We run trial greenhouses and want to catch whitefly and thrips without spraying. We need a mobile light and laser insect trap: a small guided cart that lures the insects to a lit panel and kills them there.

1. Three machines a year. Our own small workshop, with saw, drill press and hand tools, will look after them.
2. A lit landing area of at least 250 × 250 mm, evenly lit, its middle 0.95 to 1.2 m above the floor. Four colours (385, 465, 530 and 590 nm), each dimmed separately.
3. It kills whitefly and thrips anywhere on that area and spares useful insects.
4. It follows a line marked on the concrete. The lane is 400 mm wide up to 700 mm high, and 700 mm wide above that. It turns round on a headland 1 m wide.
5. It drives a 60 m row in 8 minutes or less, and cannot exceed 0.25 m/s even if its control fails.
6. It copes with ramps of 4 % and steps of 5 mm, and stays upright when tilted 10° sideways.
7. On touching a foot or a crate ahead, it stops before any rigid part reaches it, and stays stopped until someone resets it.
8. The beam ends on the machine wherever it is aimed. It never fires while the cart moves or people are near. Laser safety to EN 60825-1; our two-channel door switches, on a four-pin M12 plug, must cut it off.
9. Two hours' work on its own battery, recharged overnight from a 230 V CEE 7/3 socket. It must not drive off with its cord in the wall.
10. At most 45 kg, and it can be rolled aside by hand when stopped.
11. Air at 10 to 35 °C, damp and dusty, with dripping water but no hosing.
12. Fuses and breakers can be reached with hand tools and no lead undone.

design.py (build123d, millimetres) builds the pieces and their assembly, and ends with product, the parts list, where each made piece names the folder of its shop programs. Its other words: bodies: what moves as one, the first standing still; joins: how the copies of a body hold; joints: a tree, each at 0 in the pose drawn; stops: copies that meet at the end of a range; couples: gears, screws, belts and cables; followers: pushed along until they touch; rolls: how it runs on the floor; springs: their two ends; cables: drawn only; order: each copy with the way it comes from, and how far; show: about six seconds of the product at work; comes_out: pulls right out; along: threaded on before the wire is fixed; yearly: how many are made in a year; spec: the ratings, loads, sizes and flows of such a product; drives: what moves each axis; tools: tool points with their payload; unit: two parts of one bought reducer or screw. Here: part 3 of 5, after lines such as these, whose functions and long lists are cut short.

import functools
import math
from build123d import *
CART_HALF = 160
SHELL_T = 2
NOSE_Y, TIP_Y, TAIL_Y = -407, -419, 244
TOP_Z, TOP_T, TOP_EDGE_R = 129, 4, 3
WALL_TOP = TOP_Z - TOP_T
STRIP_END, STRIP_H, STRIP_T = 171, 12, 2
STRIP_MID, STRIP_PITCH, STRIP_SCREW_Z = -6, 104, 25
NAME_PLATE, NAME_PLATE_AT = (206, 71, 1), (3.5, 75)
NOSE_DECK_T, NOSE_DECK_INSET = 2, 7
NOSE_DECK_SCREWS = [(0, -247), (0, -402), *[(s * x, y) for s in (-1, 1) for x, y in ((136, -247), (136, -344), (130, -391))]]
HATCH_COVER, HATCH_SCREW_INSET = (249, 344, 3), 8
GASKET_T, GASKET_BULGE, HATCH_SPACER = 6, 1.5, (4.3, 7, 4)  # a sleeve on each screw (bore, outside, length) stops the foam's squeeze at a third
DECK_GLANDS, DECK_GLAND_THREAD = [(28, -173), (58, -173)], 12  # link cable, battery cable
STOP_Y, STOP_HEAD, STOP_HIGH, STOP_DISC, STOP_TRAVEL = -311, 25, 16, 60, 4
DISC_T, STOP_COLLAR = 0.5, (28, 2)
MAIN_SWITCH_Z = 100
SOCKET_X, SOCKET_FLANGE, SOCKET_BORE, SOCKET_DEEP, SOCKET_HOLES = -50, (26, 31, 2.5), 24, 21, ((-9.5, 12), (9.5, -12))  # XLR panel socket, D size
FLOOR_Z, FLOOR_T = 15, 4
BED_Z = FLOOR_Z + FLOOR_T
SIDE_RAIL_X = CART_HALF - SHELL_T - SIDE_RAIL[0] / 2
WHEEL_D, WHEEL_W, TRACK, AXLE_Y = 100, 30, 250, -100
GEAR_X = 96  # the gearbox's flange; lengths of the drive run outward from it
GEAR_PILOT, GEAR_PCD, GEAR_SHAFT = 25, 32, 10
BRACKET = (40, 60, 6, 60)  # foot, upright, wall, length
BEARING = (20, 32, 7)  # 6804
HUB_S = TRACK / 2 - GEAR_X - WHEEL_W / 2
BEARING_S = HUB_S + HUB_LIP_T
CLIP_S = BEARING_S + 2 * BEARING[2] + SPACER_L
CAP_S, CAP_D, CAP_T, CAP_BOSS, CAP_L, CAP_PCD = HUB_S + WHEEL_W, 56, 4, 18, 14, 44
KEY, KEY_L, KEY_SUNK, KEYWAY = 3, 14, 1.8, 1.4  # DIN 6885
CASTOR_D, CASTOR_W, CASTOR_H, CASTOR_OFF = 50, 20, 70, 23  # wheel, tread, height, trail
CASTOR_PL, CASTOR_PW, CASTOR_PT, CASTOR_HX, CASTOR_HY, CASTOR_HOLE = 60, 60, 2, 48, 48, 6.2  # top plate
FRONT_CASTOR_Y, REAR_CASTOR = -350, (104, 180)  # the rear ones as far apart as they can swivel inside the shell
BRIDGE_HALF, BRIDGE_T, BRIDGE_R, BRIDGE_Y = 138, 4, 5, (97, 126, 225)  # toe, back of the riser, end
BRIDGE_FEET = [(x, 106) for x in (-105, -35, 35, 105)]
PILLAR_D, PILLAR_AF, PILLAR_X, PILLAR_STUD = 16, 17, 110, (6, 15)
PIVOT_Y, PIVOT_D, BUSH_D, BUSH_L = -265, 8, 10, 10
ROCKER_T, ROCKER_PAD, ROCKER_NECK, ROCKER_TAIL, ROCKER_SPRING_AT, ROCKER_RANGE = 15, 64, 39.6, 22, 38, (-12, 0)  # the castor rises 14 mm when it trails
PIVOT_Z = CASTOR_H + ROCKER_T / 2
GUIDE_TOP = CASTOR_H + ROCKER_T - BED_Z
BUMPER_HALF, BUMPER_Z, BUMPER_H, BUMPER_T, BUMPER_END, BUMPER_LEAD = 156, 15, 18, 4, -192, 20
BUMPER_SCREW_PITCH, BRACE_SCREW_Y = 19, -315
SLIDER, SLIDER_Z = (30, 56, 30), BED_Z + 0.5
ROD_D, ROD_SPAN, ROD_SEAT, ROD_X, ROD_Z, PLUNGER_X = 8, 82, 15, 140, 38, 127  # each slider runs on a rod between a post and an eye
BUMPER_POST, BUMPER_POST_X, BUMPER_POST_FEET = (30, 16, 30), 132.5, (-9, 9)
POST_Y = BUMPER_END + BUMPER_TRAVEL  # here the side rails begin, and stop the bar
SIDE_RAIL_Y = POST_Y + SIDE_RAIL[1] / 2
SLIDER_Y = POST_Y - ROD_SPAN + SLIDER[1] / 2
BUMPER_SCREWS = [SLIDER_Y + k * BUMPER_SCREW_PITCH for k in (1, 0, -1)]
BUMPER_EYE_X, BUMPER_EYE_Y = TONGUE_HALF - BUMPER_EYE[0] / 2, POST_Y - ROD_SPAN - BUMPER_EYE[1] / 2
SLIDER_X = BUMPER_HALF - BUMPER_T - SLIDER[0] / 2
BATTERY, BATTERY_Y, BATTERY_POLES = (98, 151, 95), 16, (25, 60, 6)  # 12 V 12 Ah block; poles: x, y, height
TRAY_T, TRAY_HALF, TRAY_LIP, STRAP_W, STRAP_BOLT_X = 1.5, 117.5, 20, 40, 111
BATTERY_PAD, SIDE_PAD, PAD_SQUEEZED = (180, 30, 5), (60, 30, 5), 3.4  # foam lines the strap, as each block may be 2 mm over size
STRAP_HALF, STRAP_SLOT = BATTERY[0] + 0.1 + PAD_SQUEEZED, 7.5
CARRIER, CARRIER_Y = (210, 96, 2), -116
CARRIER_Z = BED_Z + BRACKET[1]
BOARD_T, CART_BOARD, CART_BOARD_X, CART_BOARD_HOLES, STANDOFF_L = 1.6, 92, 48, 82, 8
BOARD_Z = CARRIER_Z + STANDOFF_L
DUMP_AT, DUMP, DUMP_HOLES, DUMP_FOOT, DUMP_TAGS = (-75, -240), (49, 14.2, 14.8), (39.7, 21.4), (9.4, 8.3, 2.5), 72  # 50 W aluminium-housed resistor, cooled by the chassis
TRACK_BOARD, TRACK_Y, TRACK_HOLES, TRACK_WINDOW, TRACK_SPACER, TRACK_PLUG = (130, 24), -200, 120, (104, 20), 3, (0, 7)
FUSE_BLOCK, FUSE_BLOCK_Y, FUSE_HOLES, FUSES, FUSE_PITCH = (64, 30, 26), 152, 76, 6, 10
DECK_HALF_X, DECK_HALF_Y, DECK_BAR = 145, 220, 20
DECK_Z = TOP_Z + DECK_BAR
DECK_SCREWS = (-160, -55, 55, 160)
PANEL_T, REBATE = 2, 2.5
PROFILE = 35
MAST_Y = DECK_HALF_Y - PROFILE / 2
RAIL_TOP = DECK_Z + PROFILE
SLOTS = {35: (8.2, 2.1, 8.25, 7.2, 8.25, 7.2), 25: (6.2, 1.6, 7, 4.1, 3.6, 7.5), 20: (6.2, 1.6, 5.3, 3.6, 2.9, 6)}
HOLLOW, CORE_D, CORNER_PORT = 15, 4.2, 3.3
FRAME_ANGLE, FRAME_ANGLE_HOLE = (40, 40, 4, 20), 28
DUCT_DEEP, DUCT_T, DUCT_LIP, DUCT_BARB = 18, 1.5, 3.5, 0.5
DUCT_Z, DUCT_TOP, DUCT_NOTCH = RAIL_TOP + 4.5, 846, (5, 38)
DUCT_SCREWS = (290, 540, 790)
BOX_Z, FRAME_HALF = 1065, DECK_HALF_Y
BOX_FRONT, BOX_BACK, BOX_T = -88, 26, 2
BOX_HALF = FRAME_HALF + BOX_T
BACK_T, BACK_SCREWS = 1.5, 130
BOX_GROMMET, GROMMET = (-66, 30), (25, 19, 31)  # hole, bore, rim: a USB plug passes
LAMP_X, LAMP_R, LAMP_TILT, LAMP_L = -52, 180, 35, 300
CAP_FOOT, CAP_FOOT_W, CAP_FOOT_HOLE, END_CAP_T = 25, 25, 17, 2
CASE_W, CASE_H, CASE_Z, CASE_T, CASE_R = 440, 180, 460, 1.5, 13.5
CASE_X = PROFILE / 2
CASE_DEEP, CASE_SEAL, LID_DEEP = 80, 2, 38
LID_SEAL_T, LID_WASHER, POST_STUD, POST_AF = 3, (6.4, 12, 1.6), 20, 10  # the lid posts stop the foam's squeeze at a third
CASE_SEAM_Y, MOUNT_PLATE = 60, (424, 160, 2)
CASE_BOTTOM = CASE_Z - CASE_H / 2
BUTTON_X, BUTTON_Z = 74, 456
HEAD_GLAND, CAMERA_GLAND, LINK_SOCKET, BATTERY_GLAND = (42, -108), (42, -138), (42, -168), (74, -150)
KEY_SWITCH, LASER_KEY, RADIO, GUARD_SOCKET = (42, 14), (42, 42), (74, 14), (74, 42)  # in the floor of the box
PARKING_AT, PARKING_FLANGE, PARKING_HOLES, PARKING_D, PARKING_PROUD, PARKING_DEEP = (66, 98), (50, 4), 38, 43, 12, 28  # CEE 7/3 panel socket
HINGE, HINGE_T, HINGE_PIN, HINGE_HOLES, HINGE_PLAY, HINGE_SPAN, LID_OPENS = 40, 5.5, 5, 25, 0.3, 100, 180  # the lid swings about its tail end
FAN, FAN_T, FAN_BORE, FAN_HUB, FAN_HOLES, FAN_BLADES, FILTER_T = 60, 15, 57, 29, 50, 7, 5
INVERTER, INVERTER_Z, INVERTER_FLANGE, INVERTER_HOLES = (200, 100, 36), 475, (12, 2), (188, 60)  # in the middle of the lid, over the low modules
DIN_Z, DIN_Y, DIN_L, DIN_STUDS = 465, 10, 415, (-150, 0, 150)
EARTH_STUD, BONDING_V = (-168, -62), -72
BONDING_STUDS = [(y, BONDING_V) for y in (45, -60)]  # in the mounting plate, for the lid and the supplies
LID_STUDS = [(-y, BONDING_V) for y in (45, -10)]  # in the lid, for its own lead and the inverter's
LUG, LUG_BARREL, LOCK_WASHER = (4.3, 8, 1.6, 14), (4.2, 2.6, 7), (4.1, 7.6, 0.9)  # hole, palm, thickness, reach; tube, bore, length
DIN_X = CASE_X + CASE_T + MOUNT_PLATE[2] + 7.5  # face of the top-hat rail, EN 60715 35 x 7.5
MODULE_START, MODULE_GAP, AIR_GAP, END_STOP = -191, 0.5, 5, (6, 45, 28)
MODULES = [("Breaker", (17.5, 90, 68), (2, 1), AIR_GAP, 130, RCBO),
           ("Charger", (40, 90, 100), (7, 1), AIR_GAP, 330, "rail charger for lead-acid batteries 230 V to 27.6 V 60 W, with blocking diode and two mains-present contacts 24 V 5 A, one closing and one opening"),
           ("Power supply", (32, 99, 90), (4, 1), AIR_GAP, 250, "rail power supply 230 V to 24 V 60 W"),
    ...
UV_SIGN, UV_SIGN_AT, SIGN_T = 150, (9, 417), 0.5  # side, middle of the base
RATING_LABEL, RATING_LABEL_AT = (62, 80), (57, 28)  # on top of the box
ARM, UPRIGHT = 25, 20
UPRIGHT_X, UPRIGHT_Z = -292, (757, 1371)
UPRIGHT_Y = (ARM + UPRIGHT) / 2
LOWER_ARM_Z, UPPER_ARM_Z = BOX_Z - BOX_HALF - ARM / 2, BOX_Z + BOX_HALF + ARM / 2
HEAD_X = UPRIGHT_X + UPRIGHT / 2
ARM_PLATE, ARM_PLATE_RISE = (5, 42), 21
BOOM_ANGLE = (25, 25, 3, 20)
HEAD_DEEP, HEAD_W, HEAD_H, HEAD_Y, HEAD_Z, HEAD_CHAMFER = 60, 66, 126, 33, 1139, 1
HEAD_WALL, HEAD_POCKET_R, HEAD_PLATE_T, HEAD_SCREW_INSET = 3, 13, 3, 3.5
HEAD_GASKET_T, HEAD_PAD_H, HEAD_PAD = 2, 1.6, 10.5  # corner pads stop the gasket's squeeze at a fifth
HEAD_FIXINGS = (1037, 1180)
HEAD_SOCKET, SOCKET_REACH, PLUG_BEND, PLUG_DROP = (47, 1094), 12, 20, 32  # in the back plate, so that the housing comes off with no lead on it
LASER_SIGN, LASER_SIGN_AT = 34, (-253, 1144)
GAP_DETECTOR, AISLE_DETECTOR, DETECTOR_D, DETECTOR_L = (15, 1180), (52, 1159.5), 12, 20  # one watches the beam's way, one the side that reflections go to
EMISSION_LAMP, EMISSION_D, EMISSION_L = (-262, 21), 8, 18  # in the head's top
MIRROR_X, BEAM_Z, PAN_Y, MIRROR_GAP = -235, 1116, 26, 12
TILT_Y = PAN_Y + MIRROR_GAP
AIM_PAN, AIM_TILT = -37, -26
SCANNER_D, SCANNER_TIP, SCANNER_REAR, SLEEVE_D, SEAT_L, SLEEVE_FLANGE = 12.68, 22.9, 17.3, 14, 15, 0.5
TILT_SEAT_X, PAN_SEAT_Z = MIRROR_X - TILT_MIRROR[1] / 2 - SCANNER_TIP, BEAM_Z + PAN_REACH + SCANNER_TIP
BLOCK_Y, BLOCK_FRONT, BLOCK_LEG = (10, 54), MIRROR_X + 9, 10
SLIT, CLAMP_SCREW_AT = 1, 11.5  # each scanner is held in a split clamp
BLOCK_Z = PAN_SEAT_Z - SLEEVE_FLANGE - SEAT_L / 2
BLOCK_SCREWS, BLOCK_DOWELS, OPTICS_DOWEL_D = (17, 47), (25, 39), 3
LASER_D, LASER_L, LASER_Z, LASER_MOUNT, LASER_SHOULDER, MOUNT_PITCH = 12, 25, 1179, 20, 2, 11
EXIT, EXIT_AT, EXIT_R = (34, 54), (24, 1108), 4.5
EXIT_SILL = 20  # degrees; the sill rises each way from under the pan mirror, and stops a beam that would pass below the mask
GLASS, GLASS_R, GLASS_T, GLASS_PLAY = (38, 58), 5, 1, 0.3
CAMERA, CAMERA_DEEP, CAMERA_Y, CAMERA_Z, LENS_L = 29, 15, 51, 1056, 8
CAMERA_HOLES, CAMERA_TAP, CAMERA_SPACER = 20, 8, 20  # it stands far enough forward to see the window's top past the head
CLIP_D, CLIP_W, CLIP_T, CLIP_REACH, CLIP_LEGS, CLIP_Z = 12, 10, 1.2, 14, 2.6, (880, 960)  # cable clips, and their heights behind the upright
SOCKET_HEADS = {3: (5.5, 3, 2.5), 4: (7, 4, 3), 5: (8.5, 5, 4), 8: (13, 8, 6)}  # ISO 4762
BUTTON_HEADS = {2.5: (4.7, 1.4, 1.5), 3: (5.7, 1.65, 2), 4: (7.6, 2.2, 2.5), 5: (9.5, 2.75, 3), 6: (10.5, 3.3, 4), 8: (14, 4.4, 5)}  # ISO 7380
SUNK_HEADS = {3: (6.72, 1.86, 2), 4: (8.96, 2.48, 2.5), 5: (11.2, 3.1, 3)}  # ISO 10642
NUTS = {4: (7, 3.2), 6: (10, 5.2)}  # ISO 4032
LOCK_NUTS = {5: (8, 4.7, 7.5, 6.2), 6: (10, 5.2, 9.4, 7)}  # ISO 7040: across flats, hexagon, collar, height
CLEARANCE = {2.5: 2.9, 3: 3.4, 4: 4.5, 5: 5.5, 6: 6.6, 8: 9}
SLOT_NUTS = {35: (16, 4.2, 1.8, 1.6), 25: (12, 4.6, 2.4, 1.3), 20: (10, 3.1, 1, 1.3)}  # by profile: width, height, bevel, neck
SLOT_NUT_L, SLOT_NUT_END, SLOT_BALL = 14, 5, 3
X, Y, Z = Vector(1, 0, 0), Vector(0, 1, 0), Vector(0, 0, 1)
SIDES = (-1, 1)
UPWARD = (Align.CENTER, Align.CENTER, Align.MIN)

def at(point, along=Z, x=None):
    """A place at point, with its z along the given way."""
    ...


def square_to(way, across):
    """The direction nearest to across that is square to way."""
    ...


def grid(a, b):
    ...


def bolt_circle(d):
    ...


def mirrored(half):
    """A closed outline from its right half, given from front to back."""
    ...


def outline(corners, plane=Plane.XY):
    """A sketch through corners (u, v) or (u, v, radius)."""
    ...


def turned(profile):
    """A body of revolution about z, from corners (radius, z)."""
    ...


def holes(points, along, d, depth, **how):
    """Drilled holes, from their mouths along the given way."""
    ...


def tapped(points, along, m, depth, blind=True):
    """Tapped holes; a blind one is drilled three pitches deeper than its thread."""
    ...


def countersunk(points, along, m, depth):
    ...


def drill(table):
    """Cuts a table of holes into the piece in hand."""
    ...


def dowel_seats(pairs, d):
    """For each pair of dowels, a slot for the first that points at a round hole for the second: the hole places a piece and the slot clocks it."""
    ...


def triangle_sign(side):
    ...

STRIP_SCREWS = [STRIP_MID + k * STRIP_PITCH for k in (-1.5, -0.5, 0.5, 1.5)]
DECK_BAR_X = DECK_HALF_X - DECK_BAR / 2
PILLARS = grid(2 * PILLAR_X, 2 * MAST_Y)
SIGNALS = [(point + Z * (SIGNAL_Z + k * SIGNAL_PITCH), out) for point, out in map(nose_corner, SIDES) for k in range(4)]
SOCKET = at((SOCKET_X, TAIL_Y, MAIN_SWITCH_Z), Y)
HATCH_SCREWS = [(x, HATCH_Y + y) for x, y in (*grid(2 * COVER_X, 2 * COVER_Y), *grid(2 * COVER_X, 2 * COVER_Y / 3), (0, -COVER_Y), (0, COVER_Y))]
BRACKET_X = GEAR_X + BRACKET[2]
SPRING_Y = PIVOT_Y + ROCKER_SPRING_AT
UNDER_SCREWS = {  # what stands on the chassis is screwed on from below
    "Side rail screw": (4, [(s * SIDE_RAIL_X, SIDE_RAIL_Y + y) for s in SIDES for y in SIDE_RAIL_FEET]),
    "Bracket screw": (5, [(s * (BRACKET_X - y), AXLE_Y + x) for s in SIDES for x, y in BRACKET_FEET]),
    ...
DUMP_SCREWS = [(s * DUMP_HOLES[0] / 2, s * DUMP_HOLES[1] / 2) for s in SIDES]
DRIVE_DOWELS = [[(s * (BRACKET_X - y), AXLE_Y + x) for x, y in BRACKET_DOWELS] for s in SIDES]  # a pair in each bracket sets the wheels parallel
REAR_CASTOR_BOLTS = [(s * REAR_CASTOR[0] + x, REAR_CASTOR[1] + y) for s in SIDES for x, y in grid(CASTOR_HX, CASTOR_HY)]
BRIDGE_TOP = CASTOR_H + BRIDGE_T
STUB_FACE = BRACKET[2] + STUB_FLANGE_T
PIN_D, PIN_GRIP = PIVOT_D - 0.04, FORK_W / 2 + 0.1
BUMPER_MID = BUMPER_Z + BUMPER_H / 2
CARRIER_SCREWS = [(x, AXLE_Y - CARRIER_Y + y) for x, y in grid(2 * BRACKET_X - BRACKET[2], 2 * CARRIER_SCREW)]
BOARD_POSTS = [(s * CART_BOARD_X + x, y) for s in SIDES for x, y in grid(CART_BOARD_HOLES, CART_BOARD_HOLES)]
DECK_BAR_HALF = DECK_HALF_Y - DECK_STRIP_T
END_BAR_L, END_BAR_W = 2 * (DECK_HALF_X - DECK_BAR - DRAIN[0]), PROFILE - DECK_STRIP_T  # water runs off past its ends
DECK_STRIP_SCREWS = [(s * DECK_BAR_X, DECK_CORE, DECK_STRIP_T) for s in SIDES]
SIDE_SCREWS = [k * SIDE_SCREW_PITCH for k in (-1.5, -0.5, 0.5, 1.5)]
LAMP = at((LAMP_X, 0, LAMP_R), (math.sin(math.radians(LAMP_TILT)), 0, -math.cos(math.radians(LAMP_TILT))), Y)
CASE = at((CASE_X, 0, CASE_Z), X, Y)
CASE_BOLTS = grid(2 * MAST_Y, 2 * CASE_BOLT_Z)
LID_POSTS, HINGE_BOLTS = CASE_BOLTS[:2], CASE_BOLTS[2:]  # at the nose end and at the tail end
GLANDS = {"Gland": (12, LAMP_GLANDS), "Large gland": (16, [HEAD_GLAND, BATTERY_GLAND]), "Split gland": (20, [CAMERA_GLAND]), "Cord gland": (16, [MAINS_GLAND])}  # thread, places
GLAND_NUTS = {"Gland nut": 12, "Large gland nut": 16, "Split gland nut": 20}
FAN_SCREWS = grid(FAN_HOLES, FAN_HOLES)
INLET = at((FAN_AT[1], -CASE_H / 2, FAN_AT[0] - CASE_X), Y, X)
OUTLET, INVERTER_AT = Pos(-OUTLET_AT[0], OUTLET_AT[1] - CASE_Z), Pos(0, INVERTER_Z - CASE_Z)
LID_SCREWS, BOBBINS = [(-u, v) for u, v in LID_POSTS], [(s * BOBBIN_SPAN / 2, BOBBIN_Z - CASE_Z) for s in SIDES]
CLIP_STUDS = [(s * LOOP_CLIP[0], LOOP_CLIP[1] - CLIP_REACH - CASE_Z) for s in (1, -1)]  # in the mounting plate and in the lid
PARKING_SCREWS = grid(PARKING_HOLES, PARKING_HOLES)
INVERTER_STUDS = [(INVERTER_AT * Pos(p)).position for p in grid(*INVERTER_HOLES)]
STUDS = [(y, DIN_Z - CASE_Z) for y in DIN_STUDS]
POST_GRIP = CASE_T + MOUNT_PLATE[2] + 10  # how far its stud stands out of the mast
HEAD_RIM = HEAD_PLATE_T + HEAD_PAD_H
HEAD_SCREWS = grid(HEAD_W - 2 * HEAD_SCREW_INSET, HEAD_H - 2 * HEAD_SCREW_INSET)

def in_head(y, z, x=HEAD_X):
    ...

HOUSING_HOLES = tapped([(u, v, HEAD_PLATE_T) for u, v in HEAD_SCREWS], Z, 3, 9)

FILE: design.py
SENSOR_HOLES = [*holes([in_head(*GAP_DETECTOR, HEAD_X + HEAD_DEEP)], -Z, DETECTOR_D + 0.2, HEAD_WALL),
                *holes([in_head(EMISSION_LAMP[1], HEAD_Z + HEAD_H / 2, EMISSION_LAMP[0])], -Y, EMISSION_D + 0.2, HEAD_WALL)]
POCKET = (HEAD_W - 2 * HEAD_WALL, HEAD_H - 2 * HEAD_WALL)
GLASS_SEAT, GLASS_SEAT_R = [side + 2 * GLASS_PLAY for side in GLASS], GLASS_R + GLASS_PLAY


def between_pads(pad, over=0, r=0):
    """The head's outline with its corners cut off; over is how far it reaches past the walls."""
    w, h, cut = HEAD_W / 2 + over, HEAD_H / 2 + over, pad + 2 * over
    return outline(mirrored([(w - cut, -h, r), (w, cut - h, r), (w, h - cut, r), (w - cut, h, r)]))


def exit_opening():
    """The beam's way out of the head."""
    u, v, _ = in_head(*EXIT_AT)
    dip, low, _ = in_head(PAN_Y, EXIT_AT[1] - EXIT[1] / 2)
    left, right, top, rise = u - EXIT[0] / 2, u + EXIT[0] / 2, v + EXIT[1] / 2, math.tan(math.radians(EXIT_SILL))
    corners = [(dip, low), (right, low + (right - dip) * rise), (right, top), (left, top), (left, low + (dip - left) * rise)]
    return outline([(*corner, EXIT_R) for corner in corners])


def make_head_housing():
    with BuildPart() as housing:
        with BuildSketch(Plane.XY.offset(HEAD_PLATE_T)):
            RectangleRounded(HEAD_W, HEAD_H, 1.5)
        extrude(amount=HEAD_DEEP - HEAD_PLATE_T)
        chamfer(housing.edges().group_by(Axis.Z)[-1], HEAD_CHAMFER)
        extrude(Plane.XY.offset(HEAD_PLATE_T) * between_pads(HEAD_PAD, 1), HEAD_PAD_H, dir=Z, mode=Mode.SUBTRACT)  # the gasket's seat
        with BuildSketch(Plane.XY.offset(HEAD_RIM)):
            RectangleRounded(*POCKET, HEAD_POCKET_R)
        extrude(amount=HEAD_DEEP - HEAD_RIM - HEAD_WALL, mode=Mode.SUBTRACT)
        extrude(Plane.XY.offset(HEAD_DEEP) * exit_opening(), HEAD_WALL, dir=-Z, mode=Mode.SUBTRACT)
        with BuildSketch(Plane.XY.offset(HEAD_DEEP)):  # the seat of the window
            with Locations(in_head(*EXIT_AT)[:2]):
                RectangleRounded(*GLASS_SEAT, GLASS_SEAT_R)
        extrude(amount=-GLASS_T - 0.1, mode=Mode.SUBTRACT)
        drill(HOUSING_HOLES + SENSOR_HOLES)
    return housing.part


def make_head_gasket():
    with BuildPart() as gasket:
        with BuildSketch():
            add(between_pads(HEAD_PAD + 0.3, r=2))
            RectangleRounded(*POCKET, HEAD_POCKET_R, mode=Mode.SUBTRACT)
        extrude(amount=HEAD_GASKET_T)
    return gasket.part


MOUNT_SCREWS, MOUNT_DOWELS = ([(TILT_Y + s * MOUNT_PITCH / 2, LASER_Z + s * diagonal * MOUNT_PITCH / 2) for s in SIDES] for diagonal in SIDES)
OPTICS_SCREWS, OPTICS_DOWELS = [*[(y, BLOCK_Z) for y in BLOCK_SCREWS], *MOUNT_SCREWS], [*[(y, BLOCK_Z) for y in BLOCK_DOWELS], *MOUNT_DOWELS]
CAMERA_SCREWS = [(CAMERA_Y + s * CAMERA_HOLES / 2, CAMERA_Z) for s in SIDES]
HEAD_PLATE_HOLES = [*countersunk([in_head(*p) for p in OPTICS_SCREWS + CAMERA_SCREWS], Z, 3, HEAD_PLATE_T), *holes(HEAD_SCREWS, Z, CLEARANCE[3], HEAD_PLATE_T)]
HEAD_PLATE_DOWELS = [[in_head(*p)[:2] for p in pair] for pair in (OPTICS_DOWELS[:2], OPTICS_DOWELS[2:])]  # a pair is pressed into the scanner block, and a pair into the laser mount


def make_head_plate():
    left, low, _ = in_head(UPRIGHT_Y - UPRIGHT / 2, HEAD_FIXINGS[0] - 7)  # a tab below the head carries the camera
    w, h = HEAD_W / 2, HEAD_H / 2
    with BuildPart() as plate:
        with BuildSketch():
            add(outline([(w, low, 3), (w, h, 1.5), (-w, h, 1.5), (-w, -h, 1.5), (left, -h, 1.5), (left, low, 3)]))
            with Locations(*[in_head(UPRIGHT_Y, z)[:2] for z in HEAD_FIXINGS]):
                Circle(CLEARANCE[4] / 2, mode=Mode.SUBTRACT)
            with Locations(in_head(*HEAD_SOCKET)[:2]):
                Circle(16.2 / 2, mode=Mode.SUBTRACT)  # M16 panel socket
            with Locations(in_head(*AISLE_DETECTOR)[:2]):
                Circle((DETECTOR_D + 0.2) / 2, mode=Mode.SUBTRACT)
        extrude(amount=HEAD_PLATE_T)
        drill(HEAD_PLATE_HOLES)
        extrude(dowel_seats(HEAD_PLATE_DOWELS, OPTICS_DOWEL_D), HEAD_PLATE_T, mode=Mode.SUBTRACT)
    return plate.part


# The scanner block and the laser mount lie about the beam where it comes down
BLOCK_BACK, BLOCK_W, BLOCK_R = HEAD_X + HEAD_PLATE_T - MIRROR_X, BLOCK_Y[1] - BLOCK_Y[0], 6.5
LEG_X, BAR_Z = TILT_SEAT_X + SLEEVE_FLANGE - MIRROR_X, BLOCK_Z - SEAT_L / 2 - BEAM_Z
BLOCK_PLAN = [(BLOCK_BACK, BAR_Z), (LEG_X, BAR_Z, BLOCK_R), (LEG_X, -BLOCK_LEG, 1), (LEG_X + SEAT_L, -BLOCK_LEG, 1), (LEG_X + SEAT_L, BAR_Z, BLOCK_R), (BLOCK_FRONT - MIRROR_X, BAR_Z, 1),
              (BLOCK_FRONT - MIRROR_X, BAR_Z + SEAT_L, 1), (BLOCK_BACK, BAR_Z + SEAT_L)]
BLOCK_NEAR, BLOCK_FAR = TILT_Y - BLOCK_Y[0], TILT_Y - BLOCK_Y[1]  # its sides: x runs toward the panel, y up and z toward the nose
TILT_BORE, PAN_BORE = Vector(LEG_X + SEAT_L / 2, 0, 0), Vector(0, BAR_Z + SEAT_L / 2, MIRROR_GAP)
# Each split clamp: the middle of its bore, the bore's way, the way that the slit runs out, the side of the screw's head, and how far off that is
CLAMPS = [(TILT_BORE, X, -Z, -Y, BLOCK_LEG), (PAN_BORE, Y, Z, X, BLOCK_FRONT - MIRROR_X)]
CLAMP_SCREWS = [(middle + out * CLAMP_SCREW_AT + side * jaw, side) for middle, way, out, side, jaw in CLAMPS]

BLOCK_HOLES = [*holes([(LEG_X, 0, 0)], X, SLEEVE_D, SEAT_L, ream=True, countersink=SLEEVE_D + 0.6), *holes([(0, BAR_Z + SEAT_L, MIRROR_GAP)], -Y, SLEEVE_D, SEAT_L + BLOCK_R, ream=True, countersink=SLEEVE_D + 0.6),
               *holes([(0, BAR_Z + SEAT_L, 0)], -Y, 4, SEAT_L), *tapped([(BLOCK_BACK, BLOCK_Z - BEAM_Z, TILT_Y - y) for y in BLOCK_SCREWS], X, 3, 8),
               *holes([(BLOCK_BACK, BLOCK_Z - BEAM_Z, TILT_Y - y) for y in BLOCK_DOWELS], X, OPTICS_DOWEL_D, 7, ream=True, blind=True),
               *[hole for (head, side), (*_, jaw) in zip(CLAMP_SCREWS, CLAMPS) for hole in tapped([head], -side, 3, 17.5) + holes([head], -side, CLEARANCE[3], jaw, countersink=SUNK_HEADS[3][0], blind=True)]]


def make_scanner_block():
    with BuildPart() as block:
        extrude(outline(BLOCK_PLAN, Plane.XY.offset(BLOCK_FAR)), BLOCK_W)
        drill(BLOCK_HOLES)
        for middle, way, out, side, jaw in CLAMPS:
            with Locations(at(middle, out, way)):
                Box(SEAT_L + 2, SLIT, BLOCK_W, align=UPWARD, mode=Mode.SUBTRACT)
    return block.part


MOUNT_FRONT = BLOCK_FRONT - MIRROR_X
MOUNT_PLAN = [(x, y * LASER_MOUNT / 2, 1) for x, y in ((BLOCK_BACK, -1), (MOUNT_FRONT, -1), (MOUNT_FRONT, 1), (BLOCK_BACK, 1))]
LASER_SEAT, LASER_WAY = LASER_MOUNT - LASER_SHOULDER, 6
LASER_MOUNT_HOLES = [*tapped([(BLOCK_BACK, y - TILT_Y, z - LASER_Z) for y, z in MOUNT_SCREWS], X, 3, 8), *holes([(BLOCK_BACK, y - TILT_Y, z - LASER_Z) for y, z in MOUNT_DOWELS], X, OPTICS_DOWEL_D, 7, ream=True, blind=True),
                     *tapped([(0, LASER_MOUNT / 2, 0)], -Y, 3, 5, blind=False)]


def make_laser_mount():
    with BuildPart() as mount:
        extrude(outline(MOUNT_PLAN), LASER_MOUNT / 2, both=True)
        drill(holes([(0, 0, LASER_MOUNT / 2)], -Z, LASER_D, LASER_SEAT) + holes([(0, 0, LASER_MOUNT / 2)], -Z, LASER_WAY, LASER_MOUNT))
        drill(LASER_MOUNT_HOLES)
    return mount.part


def make_scanner_stator():
    r, front = SCANNER_D / 2, SCANNER_TIP - 1.3
    return turned([(0, -SCANNER_REAR), (7, -SCANNER_REAR), (7, -1.5), (8, -1.5), (8, 0), (r, 0), (r, front - 0.5), (r - 0.5, front), (1.55, front), (1.55, 16.1), (2.7, 16.1), (2.7, -0.1), (1.55, -0.1), (1.55, -14), (0, -14)])


def make_scanner_rotor():
    return turned([(0, -13), (1.5, -13), (1.5, 0), (2.5, 0), (2.5, 16), (1.5, 16), (1.5, SCANNER_TIP), (0, SCANNER_TIP)])


def make_scanner_sleeve():
    r = SLEEVE_D / 2 - 0.01
    return turned([(SCANNER_D / 2, 0), (8, 0), (8, SLEEVE_FLANGE), (r, SLEEVE_FLANGE), (r, SLEEVE_FLANGE + SEAT_L), (SCANNER_D / 2, SLEEVE_FLANGE + SEAT_L)])


def scanner_mirror(width, length):
    """It stands on the rotor's tip and looks along y."""
    with BuildPart() as mirror_:
        extrude(outline(mirrored([(width / 2 - 1.2, SCANNER_TIP), (width / 2, SCANNER_TIP + 1.2), (width / 2, SCANNER_TIP + length - 1.2), (width / 2 - 1.2, SCANNER_TIP + length)]), Plane.XZ), 0.8)
    return mirror_.part


def make_laser():
    r = LASER_D / 2 - 0.01
    return turned([(0, 2), (2.5, 2), (2.5, 0), (r - 0.5, 0), (r, 0.5), (r, LASER_L), (0, LASER_L)])


def make_presence_detector():
    r = DETECTOR_D / 2
    return turned([(0, -DETECTOR_L), (r, -DETECTOR_L), (r, 0), (r + 1.5, 0), (r + 1.5, 2), (4.75, 2), (4.75, 5, 2.5), (0, 5)])


def make_emission_lamp():
    r = EMISSION_D / 2
    return turned([(0, -EMISSION_L), (r, -EMISSION_L), (r, 0), (r + 1, 0), (r + 1, 1.5), (3, 1.5), (3, 4, 2), (0, 4)])


def panel_socket():
    """M16, IEC 61076-2-106. Its flange seats on z = 0; the plug comes from above."""
    return turned([(0, -HEAD_PLATE_T - SOCKET_REACH), (6.5, -HEAD_PLATE_T - SOCKET_REACH), (6.5, -8), (8, -8), (8, 0), (10, 0), (10, 2), (8, 2), (8, 8), (0, 8)])


def make_head_plug():
    """Its coupling ring screws on the socket, and the cable leaves along -y."""
    with BuildPart() as plug:
        add(turned([(8, 2.5), (9.25, 2.5), (9.25, 12), (8.5, 12), (8.5, PLUG_BEND + 8.5, 4), (0, PLUG_BEND + 8.5), (0, 8), (8, 8)]))
        with Locations(at((0, 0, PLUG_BEND), -Y)):
            Cylinder(7.5, PLUG_DROP, align=UPWARD)
    return plug.part


def make_exit_window():
    with BuildPart() as glass:
        with BuildSketch():
            RectangleRounded(*GLASS, GLASS_R)
        extrude(amount=GLASS_T)
    return glass.part


def make_camera():
    with BuildPart() as camera:
        with BuildSketch():
            RectangleRounded(CAMERA, CAMERA, 3)
        extrude(amount=CAMERA_DEEP)
        drill(holes([(s * CAMERA_HOLES / 2, 0, 0) for s in SIDES], Z, 3, CAMERA_TAP))
        drill(holes([(0, 0, CAMERA_DEEP)], -Z, 12, 8))  # S-mount, M12 x 0.5
    return camera.part


def make_camera_lens():
    return turned([(0, -6), (6, -6), (6, 0), (7, 0), (7, 3), (9, 3), (9, LENS_L, 0.5), (7.5, LENS_L), (7.5, LENS_L - 0.5), (0, LENS_L - 0.5)])


def make_laser_sign():
    return triangle_sign(LASER_SIGN)


# ======== Standard parts
def shank(d, length):
    return turned([(0, -length), (0.38 * d, -length), (d / 2, 0.12 * d - length), (d / 2, 0), (0, 0)])


def key_socket(across, top, depth):
    with BuildPart() as socket:
        with BuildSketch(Plane.XY.offset(top)):
            RegularPolygon(across / 2, 6, major_radius=False)
        extrude(amount=-depth)
    return socket.part


@functools.cache
def screw(standard, d, length):
    with BuildPart() as body:
        if standard == "ISO4762":
            head, high, key = SOCKET_HEADS[d]
            add(turned([(0, 0), (head / 2, 0), (head / 2, 0.9 * high), (0.45 * head, high), (0, high)]))
        elif standard == "ISO7380":
            head, high, key = BUTTON_HEADS[d]
            add(turned([(0, 0), (head / 2, 0), (head / 2, 0.15 * high), (0.42 * head, 0.6 * high), (0.24 * head, high), (0, high)]))
        elif standard == "ISO10642":
            (head, sunk, key), high = SUNK_HEADS[d], 0
            add(turned([(0, -sunk), (d / 2, -sunk), (head / 2, 0), (0, 0)]))
        elif standard == "ISO4017":
            key = 0
            add(key_socket(NUTS[d][0], 4, 4))
        else:
            high, key = 0, d / 2
        add(shank(d, length))
        if key:
            add(key_socket(key, high, 0.45 * d), mode=Mode.SUBTRACT)
    return body.part


@functools.cache
def nut(d, across, high):
    with BuildPart() as body:
        add(key_socket(across, high, high))
        Cylinder(d / 2, high, align=UPWARD, mode=Mode.SUBTRACT)
    return body.part


@functools.cache
def lock_nut(d):
    across, hexagon, collar, high = LOCK_NUTS[d]
    with BuildPart() as body:
        add(key_socket(across, hexagon, hexagon))
        add(turned([(0, hexagon), (collar / 2, hexagon), (0.43 * collar, high), (0, high)]))
        Cylinder(d / 2, high, align=UPWARD, mode=Mode.SUBTRACT)
    return body.part


def washer(bore, outside, t):
    return turned([(bore / 2, 0), (outside / 2, 0), (outside / 2, t), (bore / 2, t)])


def slot_nut(size, m):
    """Its shoulders bear on z = 0; the slot runs along x. A sprung ball presses on the slot's floor and keeps it where it is put."""
    (opening, lip, *_, deep), (width, high, bevel, neck) = SLOTS[size], SLOT_NUTS[size]
    half = [(width / 2 - bevel, -high), (width / 2, bevel - high), (width / 2, 0), (opening / 2 - 0.2, 0), (opening / 2 - 0.2, neck)]
    with BuildPart() as body:
        extrude(outline(mirrored(half), Plane.YZ.offset(-SLOT_NUT_END)), SLOT_NUT_L, dir=X)
        with Locations((SLOT_NUT_L - SLOT_NUT_END - SLOT_BALL / 2 - 0.6, 0, lip - deep + SLOT_BALL / 2)):
            Sphere(SLOT_BALL / 2)
        Cylinder(m / 2, 4 * high, mode=Mode.SUBTRACT)
    return body.part


def make_grommet():
    r, bore, rim = (d / 2 for d in GROMMET)
    return turned([(bore, 2, 0.4), (rim, 2, 0.8), (rim, 0, 0.8), (r, 0), (r, -BOX_T), (rim, -BOX_T, 0.8), (rim, -BOX_T - 2, 0.8), (bore, -BOX_T - 2, 0.4)])


def clinch_nut(m, shank_d, outside, high):
    return turned([(m / 2, -0.9), (shank_d / 2, -0.9), (shank_d / 2, 0), (outside / 2, 0), (outside / 2, high), (m / 2, high)])


def stud(m, length):
    return turned([(0, 0), (m / 2, 0), (m / 2, length - 0.12 * m), (0.38 * m, length), (0, length)])


def make_earth_lug():
    (hole, palm, t, reach), (tube, bore, length) = LUG, LUG_BARREL
    with BuildPart() as lug:
        with BuildSketch():
            Circle(palm / 2)
            Rectangle(reach - length + 1, tube - 1, align=(Align.MIN, Align.CENTER))
            Circle(hole / 2, mode=Mode.SUBTRACT)
        extrude(amount=t)
        with Locations(at((reach, 0, tube / 2), -X)):
            Cylinder(tube / 2, length, align=UPWARD)
            Cylinder(bore / 2, length - 1, align=UPWARD, mode=Mode.SUBTRACT)
    return lug.part


def make_cable_clip():
    """Closed round its cables, which run along y."""
    r = CLIP_D / 2 + CLIP_T
    with BuildPart() as clip:
        with BuildSketch(Plane.XZ):
            Rectangle(CLIP_REACH + CLIP_W / 2, CLIP_LEGS, align=Align.MIN)
            with Locations((0, r)):
                Circle(r)
                Circle(CLIP_D / 2, mode=Mode.SUBTRACT)
        extrude(amount=CLIP_W / 2, both=True)
        drill(holes([(CLIP_REACH, 0, 0)], Z, 4.4, CLIP_LEGS))
    return clip.part


def dowel(d, length):
    return turned([(0, 0), (0.4 * d, 0), (d / 2, 0.1 * d), (d / 2, length - 0.1 * d), (0.4 * d, length), (0, length)])


def cable_tie(thin, thick):
    """Drawn tight round two cables, which run along z."""
    with BuildPart() as tie:
        for over, mode in ((0.8, Mode.ADD), (-0.2, Mode.SUBTRACT)):
            with BuildSketch():
                for side, d, other in ((-1, thin, thick), (1, thick, thin)):
                    with Locations((side * (other + CABLE_GAP) / 2, 0)):
                        Circle(d / 2 + over)
                make_hull()
            extrude(amount=1.25, both=True, mode=mode)
        with Locations((0, (thin + thick) / 4 + 0.2, 0)):
            Box(5, 3.6, 4.7, align=(Align.CENTER, Align.MIN, Align.CENTER))  # ratchet head
    return tie.part


# ======== Where every copy stands
def facing(points, along):
    return [at(p, along) for p in points]


def heel(point, foot, upright):
    """The place of an angle whose legs run along these two ways."""
    return at(point, upright, foot.cross(upright))


def under_box(*places):
    return facing([(x, y, CASE_BOTTOM) for x, y in places], -Z)


def on_floor(*places):
    return facing([(x, y, CASE_BOTTOM + CASE_T) for x, y in places], Z)


def within(units, *places):
    return [unit * place for unit in units for place in places]


DRIVES = [at((s * GEAR_X, AXLE_Y, WHEEL_D / 2), X * s, Y * s) for s in SIDES]
CASTORS = [at((x, y, CASTOR_H), Z, Y) for x, y in ((0, FRONT_CASTOR_Y), (-REAR_CASTOR[0], REAR_CASTOR[1]), REAR_CASTOR)]
PIVOT = Vector(0, PIVOT_Y, PIVOT_Z)
BOX = Pos(0, 0, BOX_Z)
QUARTERS = [BOX * Rot(90 * k, 0, 0) for k in range(4)]  # top, near, bottom, far
LAMPS = within(QUARTERS, LAMP)
DECK_STRIPS = [at((0, s * DECK_BAR_HALF, TOP_Z + DECK_BAR / 2), Y * s, X * -s) for s in SIDES]
STOP_BUTTON = Pos(0, STOP_Y, TOP_Z + NOSE_DECK_T + DISC_T)
SWITCHES = facing([(s * PLUNGER_X, POST_Y + BUMPER_POST[1], ROD_Z) for s in SIDES], Y)
BUTTON = at((BUTTON_X, -CASE_W / 2, BUTTON_Z), -Y)
LID = CASE * Pos(0, 0, CASE_DEEP + CASE_SEAL + LID_DEEP) * Rot(0, 180, 0)
ON_PLATE = CASE * Pos(0, 0, CASE_T + MOUNT_PLATE[2])
IN_LID, ABOUT = LID * Pos(0, 0, CASE_T), Rot(0, 0, 180)
# Earth lugs: the cord's, the two ends of the lid's lead, the supplies' and the inverter's
EARTHS = [ON_PLATE * Pos(EARTH_STUD), IN_LID * Pos(LID_STUDS[0]) * ABOUT, ON_PLATE * Pos(BONDING_STUDS[0]), ON_PLATE * Pos(BONDING_STUDS[1]) * ABOUT, IN_LID * Pos(LID_STUDS[1])]
LOOP_CLIPS = [face * Pos(u, v + CLIP_REACH) * Rot(0, 0, -90) for face, (u, v) in zip((ON_PLATE, IN_LID), CLIP_STUDS)]
HINGE_X = CASE_X + CASE_DEEP + CASE_SEAL / 2
HINGES = [at((HINGE_X, CASE_W / 2, CASE_Z + s * HINGE_SPAN / 2), Y, X) for s in SIDES]
HINGE_FIXINGS = [place * Pos(i * HINGE_HOLES / 2, j * HINGE_HOLES / 2) for i in SIDES for place in HINGES for j in SIDES]  # the case's, then the lid's
PARKING = at((*PARKING_AT, CASE_BOTTOM), -Z)
DETECTORS = [at((HEAD_X + HEAD_DEEP, *GAP_DETECTOR), X, Z), at((HEAD_X, *AISLE_DETECTOR), -X, Y)]
EMISSION = Pos(*EMISSION_LAMP, HEAD_Z + HEAD_H / 2)
FAN_PLACE, INVERTER_PLACE = CASE * INLET * Pos(0, 0, CASE_T), IN_LID * INVERTER_AT
FILTERS = [place * Rot(180, 0, 0) for place in (CASE * INLET, LID * OUTLET)]
BLOCK_PLACE, SOCKET_PLACE = at((MIRROR_X, TILT_Y, BEAM_Z), -Y, X), at((HEAD_X, *HEAD_SOCKET), -X, -Y)
LASER_FOOT = LASER_Z + LASER_MOUNT / 2 - LASER_SEAT
SCANNERS = [at((TILT_SEAT_X, TILT_Y, BEAM_Z), X, Y), at((MIRROR_X, PAN_Y, PAN_SEAT_Z), -Z, X)]
MIRRORS = [SCANNERS[0] * Rot(0, 0, 45 - AIM_TILT / 2), SCANNERS[1] * Rot(0, 0, -135 - AIM_PAN / 2)]
CAMERA_PLACE = at((HEAD_X + HEAD_PLATE_T + CAMERA_SPACER, CAMERA_Y, CAMERA_Z), X, Y)
MODULE_Y = [MODULE_START + sum(m[1][0] + m[3] for m in MODULES[:k]) + module[1][0] / 2 for k, module in enumerate(MODULES)]
END_STOPS = [y + s * ((m[1][0] + END_STOP[0]) / 2 + MODULE_GAP) for s, y, m in ((-1, MODULE_Y[0], MODULES[0]), (1, MODULE_Y[-1], MODULES[-1]))]
BEAM_IN, ARM_PLATE_AT = FRAME_HALF - PROFILE, at((HEAD_X, UPRIGHT_Y, UPPER_ARM_Z), X, Y)
FOOT_ANGLES = [(Vector(x * PROFILE / 2, s * MAST_Y, RAIL_TOP), X * x, Z) for s in SIDES for x in SIDES]
BEAM_ANGLES = [(Vector(0, s * BEAM_IN, BOX_Z + z * BEAM_IN), Y * -s, Z * -z) for z in SIDES for s in SIDES]
ARM_ANGLES = [(Vector(0, y + s * ARM / 2, BOX_Z + z * BOX_HALF), Y * s, Z * z) for y, z in ((0, -1), (UPRIGHT_Y, 1)) for s in SIDES]
CROSS_ANGLE = (Vector(UPRIGHT_X, ARM / 2, LOWER_ARM_Z + ARM / 2), -Y, Z)
CLIP_X, CLIP_Y = UPRIGHT_X + CLIP_REACH, UPRIGHT_Y + UPRIGHT / 2 + CLIP_T + CLIP_D / 2
PLUG_AT = Vector(150, -740, 19.75)
THIN, THICK, CABLE_GAP = 5, 7, 0.1  # lamp and camera cables; head, link, battery and mains cables
PAIR = (THIN + CABLE_GAP) / 2  # from the middle of two thin cables that lie side by side
TIES = [((-5, 110, 323), (-0.27, 1, 0.47)), ((22, 12, 291), (-0.3, 1, 0)), ((37, -19, 295), (-0.8, 0.7, -0.25)), ((13, -66, 291), (-0.05, -1, 0.3)), ((3, -136, 316), (-0.35, -1, 0.5))]
BOOM_TIE = ((42, -75, 249), (-0.1, -1, -0.25))

# Profiles: size, and the way that their slots run
HOSTS = {"Base rail-1": (PROFILE, X), "Base rail-2": (PROFILE, X), "Post-1": (PROFILE, Z), "Post-2": (PROFILE, Z), "Cross beam-1": (PROFILE, Y), "Cross beam-2": (PROFILE, Y),
         "Lower arm-1": (ARM, X), "Upper arm-1": (ARM, X), "Upright-1": (UPRIGHT, Z)}
POSTS, FRAME_SIDES = {-1: "Post-1", 1: "Post-2"}, ("Cross beam-2", "Post-1", "Cross beam-1", "Post-2")
# Screws into slot nuts: screw, thread, profile, point on its face, the way out, and what is clamped
FIXINGS = [
    *[("Foot bolt", 6, f"Base rail-{k // 2 + 1}", p + u * FRAME_ANGLE_HOLE, v, FRAME_ANGLE[2]) for k, (p, u, v) in enumerate(FOOT_ANGLES)],
    *[("Foot bolt", 6, f"Post-{k // 2 + 1}", p + v * FRAME_ANGLE_HOLE, u, FRAME_ANGLE[2]) for k, (p, u, v) in enumerate(FOOT_ANGLES)],
    *[("Beam bolt", 6, f"Cross beam-{k // 2 + 1}", p + u * FRAME_ANGLE_HOLE, v, FRAME_ANGLE[2]) for k, (p, u, v) in enumerate(BEAM_ANGLES)],
    *[("Beam bolt", 6, f"Post-{k % 2 + 1}", p + v * FRAME_ANGLE_HOLE, u, FRAME_ANGLE[2]) for k, (p, u, v) in enumerate(BEAM_ANGLES)],
    *[("Duct screw", 4, POSTS[s], Vector(-PROFILE / 2, s * MAST_Y, z), -X, DUCT_T) for s in SIDES for z in DUCT_SCREWS],
    *[("Post stud", 6, POSTS[round(y / MAST_Y)], Vector(CASE_X, y, CASE_Z + z), X, POST_GRIP) for y, z in CASE_BOLTS],
    *[("Lamp screw", 4, host, (quarter * Pos(-PROFILE / 2, s * (LAMP_L / 2 + CAP_FOOT_HOLE), MAST_Y)).position, -X, END_CAP_T) for host, quarter in zip(FRAME_SIDES, QUARTERS) for s in SIDES],
    *[("Back wall screw", 4, host, (quarter * Pos(PROFILE / 2, s * BACK_SCREWS, MAST_Y)).position, X, BACK_T) for host, quarter in zip(FRAME_SIDES, QUARTERS) for s in SIDES],
    *[("Side screw", 4, POSTS[s], Vector(0, s * FRAME_HALF, BOX_Z + z), Y * s, BOX_T) for s in SIDES for z in SIDE_SCREWS],
    *[("Arm foot screw", 4, f"Cross beam-{k // 2 + 1}", p + u * (ARM / 2) - v * BOX_T, v, BOX_T + BOOM_ANGLE[2]) for k, (p, u, v) in enumerate(ARM_ANGLES)],
    *[("Arm screw", 4, ("Lower arm-1", "Upper arm-1")[k // 2], p + v * (ARM / 2), u, BOOM_ANGLE[2]) for k, (p, u, v) in enumerate(ARM_ANGLES)],
    ("Cross angle screw", 4, "Lower arm-1", CROSS_ANGLE[0] - Y * (ARM / 2), Z, BOOM_ANGLE[2]),
    ("Cross angle screw", 4, "Upright-1", CROSS_ANGLE[0] + Z * (ARM / 2), -Y, BOOM_ANGLE[2]),
    ("Cross bolt", 4, "Upright-1", Vector(UPRIGHT_X, ARM / 2, LOWER_ARM_Z), -Y, ARM - SLOTS[ARM][5]),
    ("Arm plate screw", 4, "Upright-1", Vector(HEAD_X, UPRIGHT_Y, UPPER_ARM_Z + ARM_PLATE_RISE), X, ARM_PLATE[0]),
    *[("Clip screw", 4, "Upright-1", Vector(UPRIGHT_X, UPRIGHT_Y + UPRIGHT / 2, z), Y, CLIP_LEGS) for z in CLIP_Z],
    *[("Head fixing screw", 4, "Upright-1", Vector(HEAD_X, UPRIGHT_Y, z), X, HEAD_PLATE_T) for z in HEAD_FIXINGS],
]

PLACES = {
    "Chassis": [Pos(0, 0, FLOOR_Z)],
    "Side rail": [Pos(s * SIDE_RAIL_X, SIDE_RAIL_Y, BED_Z) for s in SIDES],
    **{name: facing([(x, y, FLOOR_Z) for x, y in points], -Z) for name, (m, points) in UNDER_SCREWS.items()},
    "Drive bracket": [heel((s * BRACKET_X, AXLE_Y, BED_Z), X * -s, Z) for s in SIDES],
    "Bracket dowel": facing([(x, y, BED_Z + BRACKET[2]) for pair in DRIVE_DOWELS for x, y in pair], -Z),
    **dict.fromkeys(("Gearbox", "Gearbox shaft", "Gearbox seal", "Motor stator", "Motor rotor", "Brake body", "Brake disc", "Encoder body", "Encoder disc", "Stub axle"), DRIVES),
    "Stub screw": within(DRIVES, *[Pos(x, y, STUB_FACE) for x, y in bolt_circle(GEAR_PCD)]),
    **dict.fromkeys(("Wheel hub", "Tyre"), within(DRIVES, Pos(0, 0, HUB_S))),
    **dict.fromkeys(("Inner ring", "Outer ring"), within(DRIVES, Pos(0, 0, BEARING_S), Pos(0, 0, CLIP_S - BEARING[2]))),
    "Bearing spacer": within(DRIVES, Pos(0, 0, BEARING_S + BEARING[2])),
    "Circlip": within(DRIVES, Pos(0, 0, CLIP_S)),
    "Key": within(DRIVES, at((GEAR_SHAFT / 2 - KEY_SUNK, 0, CAP_S + CAP_L / 2), X, Z)),
    "Drive cap": within(DRIVES, Pos(0, 0, CAP_S)),
    "Cap screw": within(DRIVES, *[Pos(x, y, CAP_S + CAP_T) for x, y in bolt_circle(CAP_PCD)]),
    "Rear bridge": [Location()],
    "Bridge nut": facing([(x, y, BED_Z + BRIDGE_T) for x, y in BRIDGE_FEET], Z),
    **dict.fromkeys(("Castor plate", "Castor fork", "Castor wheel"), CASTORS),
    "Front castor screw": facing([(x, FRONT_CASTOR_Y + y, CASTOR_H - CASTOR_PT) for x, y in grid(CASTOR_HX, CASTOR_HY)], -Z),
    "Rear castor screw": facing([(x, y, CASTOR_H - CASTOR_PT) for x, y in REAR_CASTOR_BOLTS], -Z),
    "Castor nut": facing([(x, y, BRIDGE_TOP) for x, y in REAR_CASTOR_BOLTS], Z),
    "Front pillar": [Pos(s * PILLAR_X, -MAST_Y, BED_Z) for s in SIDES],
    "Rear pillar": [Pos(s * PILLAR_X, MAST_Y, BRIDGE_TOP) for s in SIDES],
    "Pillar stud": [Pos(s * PILLAR_X, MAST_Y, CASTOR_H) for s in SIDES],
    "Rocker fork": [at((0, PIVOT_Y, BED_Z), -Y, X)],
    "Castor rocker": [Pos(PIVOT)],
    "Pivot bush": [at(PIVOT + X * (s * ROCKER_NECK / 2), X * s) for s in SIDES],
    "Rocker pin": [at(PIVOT, X)],
    "Pin clip": [at(PIVOT + X * (s * PIN_GRIP), X * s, -Z) for s in SIDES],
    **dict.fromkeys(("Spring guide", "Rocker spring"), [Pos(0, SPRING_Y, BED_Z)]),
    "Stop washer": [Pos(0, SPRING_Y, BED_Z + GUIDE_TOP)],
    "Stop screw": [Pos(0, SPRING_Y, BED_Z + GUIDE_TOP + 1)],
    **dict.fromkeys(("Bumper bar", "Bumper brace"), [Pos(0, 0, BUMPER_MID)]),
    "Bumper slider": [at((s * SLIDER_X, SLIDER_Y, SLIDER_Z), Z, X * s) for s in SIDES],
    "Bumper post": [at((s * BUMPER_POST_X, POST_Y + BUMPER_POST[1] / 2, BED_Z), Z, X * s) for s in SIDES],
    "Bumper eye": [at((s * BUMPER_EYE_X, BUMPER_EYE_Y, BED_Z), Z, X * s) for s in SIDES],
    "Rod screw": [Pos(s * ROD_X, POST_Y + BUMPER_POST[1] / 2, ROD_Z + ROD_D / 2 + 6) for s in SIDES],
    "Bumper rod": facing([(s * ROD_X, POST_Y + ROD_SEAT, ROD_Z) for s in SIDES], -Y),
    "Bumper spring": facing([(s * ROD_X, POST_Y, ROD_Z) for s in SIDES], -Y),
    "Slider screw": [at((s * BUMPER_HALF, y, BUMPER_MID), X * s) for s in SIDES for y in BUMPER_SCREWS],
    "Brace screw": [at((s * BUMPER_HALF, BRACE_SCREW_Y, BUMPER_MID), X * s) for s in SIDES],
    **dict.fromkeys(("Bumper switch", "Switch plunger"), SWITCHES),
    "Battery tray": [Pos(0, BATTERY_Y, BED_Z)],
    "Battery": [Pos(s * (BATTERY[0] / 2 + 0.1), BATTERY_Y, BED_Z + TRAY_T) for s in SIDES],
    "Battery strap": [Pos(0, BATTERY_Y, BED_Z + TRAY_T)],
    "Battery pad": [Pos(0, BATTERY_Y, BED_Z + TRAY_T + BATTERY[2] + PAD_SQUEEZED)],
    "Side pad": [at((s * STRAP_HALF, BATTERY_Y, BED_Z + BATTERY[2] - SIDE_PAD[0] / 2 - 5), X * s, Z) for s in SIDES],
    "Strap stud": [Pos(s * STRAP_BOLT_X, BATTERY_Y, FLOOR_Z) for s in SIDES],
    "Strap nut": [Pos(s * STRAP_BOLT_X, BATTERY_Y, BED_Z + 2 * TRAY_T) for s in SIDES],
    "Fuse block": [Pos(0, FUSE_BLOCK_Y, BRIDGE_TOP)],
    "Fuse block screw": [Pos(s * FUSE_HOLES / 2, FUSE_BLOCK_Y, BRIDGE_TOP + 4) for s in SIDES],
    "Board carrier": [Pos(0, CARRIER_Y, CARRIER_Z)],
    "Carrier screw": [Pos(x, CARRIER_Y + y, CARRIER_Z + CARRIER[2]) for x, y in CARRIER_SCREWS],
    "Board standoff": [Pos(x, CARRIER_Y + y, CARRIER_Z) for x, y in BOARD_POSTS],
    "Controller board": [Pos(CART_BOARD_X, CARRIER_Y, BOARD_Z)],
    "Driver board": [Pos(-CART_BOARD_X, CARRIER_Y, BOARD_Z)],
    "Board screw": [Pos(x, CARRIER_Y + y, BOARD_Z + BOARD_T) for x, y in BOARD_POSTS],
    "Track sensor board": [at((0, TRACK_Y, BED_Z + TRACK_SPACER + BOARD_T), -Z)],

    "Sensor spacer": [Pos(s * TRACK_HOLES / 2, TRACK_Y, BED_Z) for s in SIDES],
    "Sensor screw": [Pos(s * TRACK_HOLES / 2, TRACK_Y, BED_Z + TRACK_SPACER + BOARD_T) for s in SIDES],
    "Dump resistor": [Pos(*DUMP_AT, BED_Z)],
    "Resistor screw": [Pos(*DUMP_AT, BED_Z + DUMP_FOOT[2]) * Pos(p) for p in DUMP_SCREWS],
    "Sensor shroud": [at((0, TRACK_Y, FLOOR_Z), -Z)],
    "Shell top": [Pos(0, 0, WALL_TOP)],
    "Hatch gasket": [Pos(0, 0, TOP_Z)],
    "Hatch spacer": [Pos(x, y, TOP_Z) for x, y in HATCH_SCREWS],
    "Hatch cover": [Pos(0, 0, TOP_Z + HATCH_SPACER[2])],
    "Hatch screw": [Pos(x, y, TOP_Z + HATCH_SPACER[2] + HATCH_COVER[2]) for x, y in HATCH_SCREWS],
    "Deck gland": [at((x, y, TOP_Z), Z, Y) for x, y in DECK_GLANDS],
    "Deck gland nut": [at((x, y, WALL_TOP), -Z, Y) for x, y in DECK_GLANDS],
    "Side wall": [at((s * (CART_HALF - SHELL_T / 2), 0, 0), X, Y) for s in SIDES],
    **dict.fromkeys(("Nose wall", "Tail wall"), [Location()]),
    "Rubbing strip": [at((s * (CART_HALF + STRIP_T / 2), 0, 0), X, Y) for s in SIDES],
    "Strip screw": [at((s * (CART_HALF + STRIP_T), y, STRIP_SCREW_Z), X * s) for s in SIDES for y in STRIP_SCREWS],
    "Name plate": [at((s * CART_HALF, *NAME_PLATE_AT), X * s) for s in SIDES],
    "Signal lamp": [at(point, out) for point, out in SIGNALS],
    "Main switch": [at((0, TAIL_Y, MAIN_SWITCH_Z), Y)],
    "Charging socket": [SOCKET],
    "Socket screw": [SOCKET * Pos(*p, SOCKET_FLANGE[2]) for p in SOCKET_HOLES],
    "Socket plate": [SOCKET * Pos(0, 0, -SHELL_T)],
    "Switch nut": [at((0, TAIL_Y - SHELL_T, MAIN_SWITCH_Z), -Y), BUTTON * at((0, 0, -CASE_T), -Z)],
    "Nose deck": [Pos(0, 0, TOP_Z)],
    "Nose deck screw": [Pos(x, y, TOP_Z + NOSE_DECK_T) for x, y in NOSE_DECK_SCREWS],
    "Stop disc": [STOP_BUTTON * Pos(0, 0, -DISC_T)],
    **dict.fromkeys(("Stop button body", "Stop button head"), [STOP_BUTTON]),
    "Small switch nut": [at((0, STOP_Y, TOP_Z), -Z), *on_floor(KEY_SWITCH, LASER_KEY)],
    "Deck side bar": [at((s * DECK_BAR_X, 0, TOP_Z + DECK_BAR / 2), Y * s, X * -s) for s in SIDES],
    "Deck screw": [Pos(s * DECK_BAR_X, y, DECK_Z - SLOTS[DECK_BAR][5]) for s in SIDES for y in DECK_SCREWS],
    "Deck end bar": [at((0, s * (DECK_BAR_HALF - END_BAR_W / 2), TOP_Z), Z, X * s) for s in SIDES],
    "Deck end strip": DECK_STRIPS,
    "Deck strip screw": within(DECK_STRIPS, *map(Pos, DECK_STRIP_SCREWS)),
    "Deck panel": [Pos(0, 0, DECK_Z - PANEL_T)],
    "Grommet": [at((*BOX_GROMMET, BOX_Z - BOX_HALF), -Z)],
    "Base rail": [at((-DECK_HALF_X, s * MAST_Y, DECK_Z + PROFILE / 2), X, Y) for s in SIDES],
    "Rail bolt": [Pos(x, y, DECK_Z + (PROFILE - HOLLOW) / 2) for x, y in PILLARS],  # with threadlocker and only 8 N m, as the heads bear on the profile's web
    "Post": [at((0, s * MAST_Y, RAIL_TOP), Z, X * -s) for s in SIDES],
    "Cross beam": [at((0, -BEAM_IN, BOX_Z + s * MAST_Y), Y) for s in SIDES],
    "Frame angle": [heel(*corner) for corner in FOOT_ANGLES + BEAM_ANGLES],
    "Near duct": [at((-PROFILE / 2, -MAST_Y, DUCT_Z), Z, Y)],
    "Far duct": [at((-PROFILE / 2, MAST_Y, DUCT_Z), Z, Y)],
    "Duct lid": [at((-PROFILE / 2, s * MAST_Y, DUCT_Z), Z, Y) for s in SIDES],
    "Case wall": [CASE],
    "Case plate": [CASE],
    "Lid plate": [LID],
    "Lid post": [ON_PLATE * Pos(p) for p in LID_POSTS],
    "Case nut": [ON_PLATE * Pos(p) for p in HINGE_BOLTS],
    "Lid wall": [CASE * Pos(0, 0, CASE_DEEP + CASE_SEAL)],
    "Lid seal": [CASE * Pos(0, 0, CASE_DEEP)],
    "Lid washer": [LID * at((*p, 0), -Z) for p in LID_SCREWS],
    "Lid screw": [LID * at((*p, -LID_WASHER[2]), -Z) for p in LID_SCREWS],
    **dict.fromkeys(("Case leaf", "Lid leaf"), HINGES),
    "Hinge screw": within(HINGE_FIXINGS, Pos(0, 0, HINGE_T)),
    "Hinge nut": within(HINGE_FIXINGS, at((0, 0, -CASE_T), -Z)),
    "Cord bobbin": [LID * at((*p, 0), -Z) for p in BOBBINS],
    "Bobbin screw": [IN_LID * Pos(p) for p in BOBBINS],
    "Loop clip": LOOP_CLIPS,
    "Clip stud": [clip * Pos(CLIP_REACH, 0, -t) for clip, t in zip(LOOP_CLIPS, (MOUNT_PLATE[2], CASE_T))],
    "Clip nut": within(LOOP_CLIPS, Pos(CLIP_REACH, 0, CLIP_LEGS)),
    "Mounting plate": [CASE * Pos(0, 0, CASE_T)],
    "Stud": [CASE * Pos(u, v, CASE_T) for u, v in STUDS],
    "Earth stud": [lug * Pos(0, 0, -t) for lug, t in zip(EARTHS, (CASE_T + MOUNT_PLATE[2], CASE_T, MOUNT_PLATE[2], MOUNT_PLATE[2], CASE_T))],
    "Earth lug": EARTHS,
    "Lock washer": within(EARTHS, Pos(0, 0, LUG[2])),
    "Stud nut": [*[ON_PLATE * Pos(u, v, 1) for u, v in STUDS], *within(EARTHS, Pos(0, 0, LUG[2] + LOCK_WASHER[2]))],
    "DIN rail": [at((DIN_X, 0, DIN_Z), X, Y)],
    **{name: [at((DIN_X, y, DIN_Z), X, Y) for y, module in zip(MODULE_Y, MODULES) if module[0] == name] for name, *_ in MODULES},
    "End stop": [at((DIN_X, y, DIN_Z), X, Y) for y in END_STOPS],
    "Inverter": [INVERTER_PLACE],
    "Inverter stud": [LID * Pos(p) for p in INVERTER_STUDS],
    "Inverter nut": [INVERTER_PLACE * Pos(*p, INVERTER_FLANGE[1]) for p in grid(*INVERTER_HOLES)],
    **dict.fromkeys(("Fan frame", "Fan rotor"), [FAN_PLACE]),
    "Air filter": FILTERS,
    **{name: [place * Pos(*p, FILTER_T) for p in FAN_SCREWS] for name, place in zip(("Fan screw", "Filter screw"), FILTERS)},
    "Vent nut": within([FAN_PLACE * Pos(0, 0, FAN_T), LID * OUTLET * Pos(0, 0, CASE_T)], *map(Pos, FAN_SCREWS)),
    **{name: [at((x, y, CASE_BOTTOM), -Z, Y if name == "Cord gland" else X) for x, y in places] for name, (m, places) in GLANDS.items()},
    **{name: [at((x, y, CASE_BOTTOM + CASE_T), Z, X) for thread, places in GLANDS.values() if thread == m for x, y in places] for name, m in GLAND_NUTS.items()},
    "Key switch": under_box(KEY_SWITCH),
    "Laser key switch": under_box(LASER_KEY),
    "Radio module": under_box(RADIO),
    **dict.fromkeys(("Guard socket", "Guard plug"), under_box(GUARD_SOCKET)),
    "Panel nut": on_floor(RADIO, GUARD_SOCKET),
    **dict.fromkeys(("Link socket", "Link plug"), under_box(LINK_SOCKET)),
    "Link socket nut": on_floor(LINK_SOCKET),
    "Parking socket": [PARKING],
    "Parking screw": [PARKING * Pos(*p, PARKING_FLANGE[1]) for p in PARKING_SCREWS],
    "Parking nut": [PARKING * at((*p, -CASE_T), -Z) for p in PARKING_SCREWS],
    "Rating label": [Pos(*RATING_LABEL_AT, CASE_BOTTOM + CASE_H)],
    **dict.fromkeys(("Button bezel", "Button lens"), [BUTTON]),
    "UV sign": [at((CASE_X, *UV_SIGN_AT), -X, -Y)],
    "Mains plug": [at(PLUG_AT, Y)],
    "Cable tie": [at(point, way, square_to(way, Z)) for point, way in TIES],
    "Large cable tie": [at(*BOOM_TIE, square_to(BOOM_TIE[1], X))],
    "Heat sink": LAMPS,
    **dict.fromkeys(("Left end cap", "Right end cap"), QUARTERS),
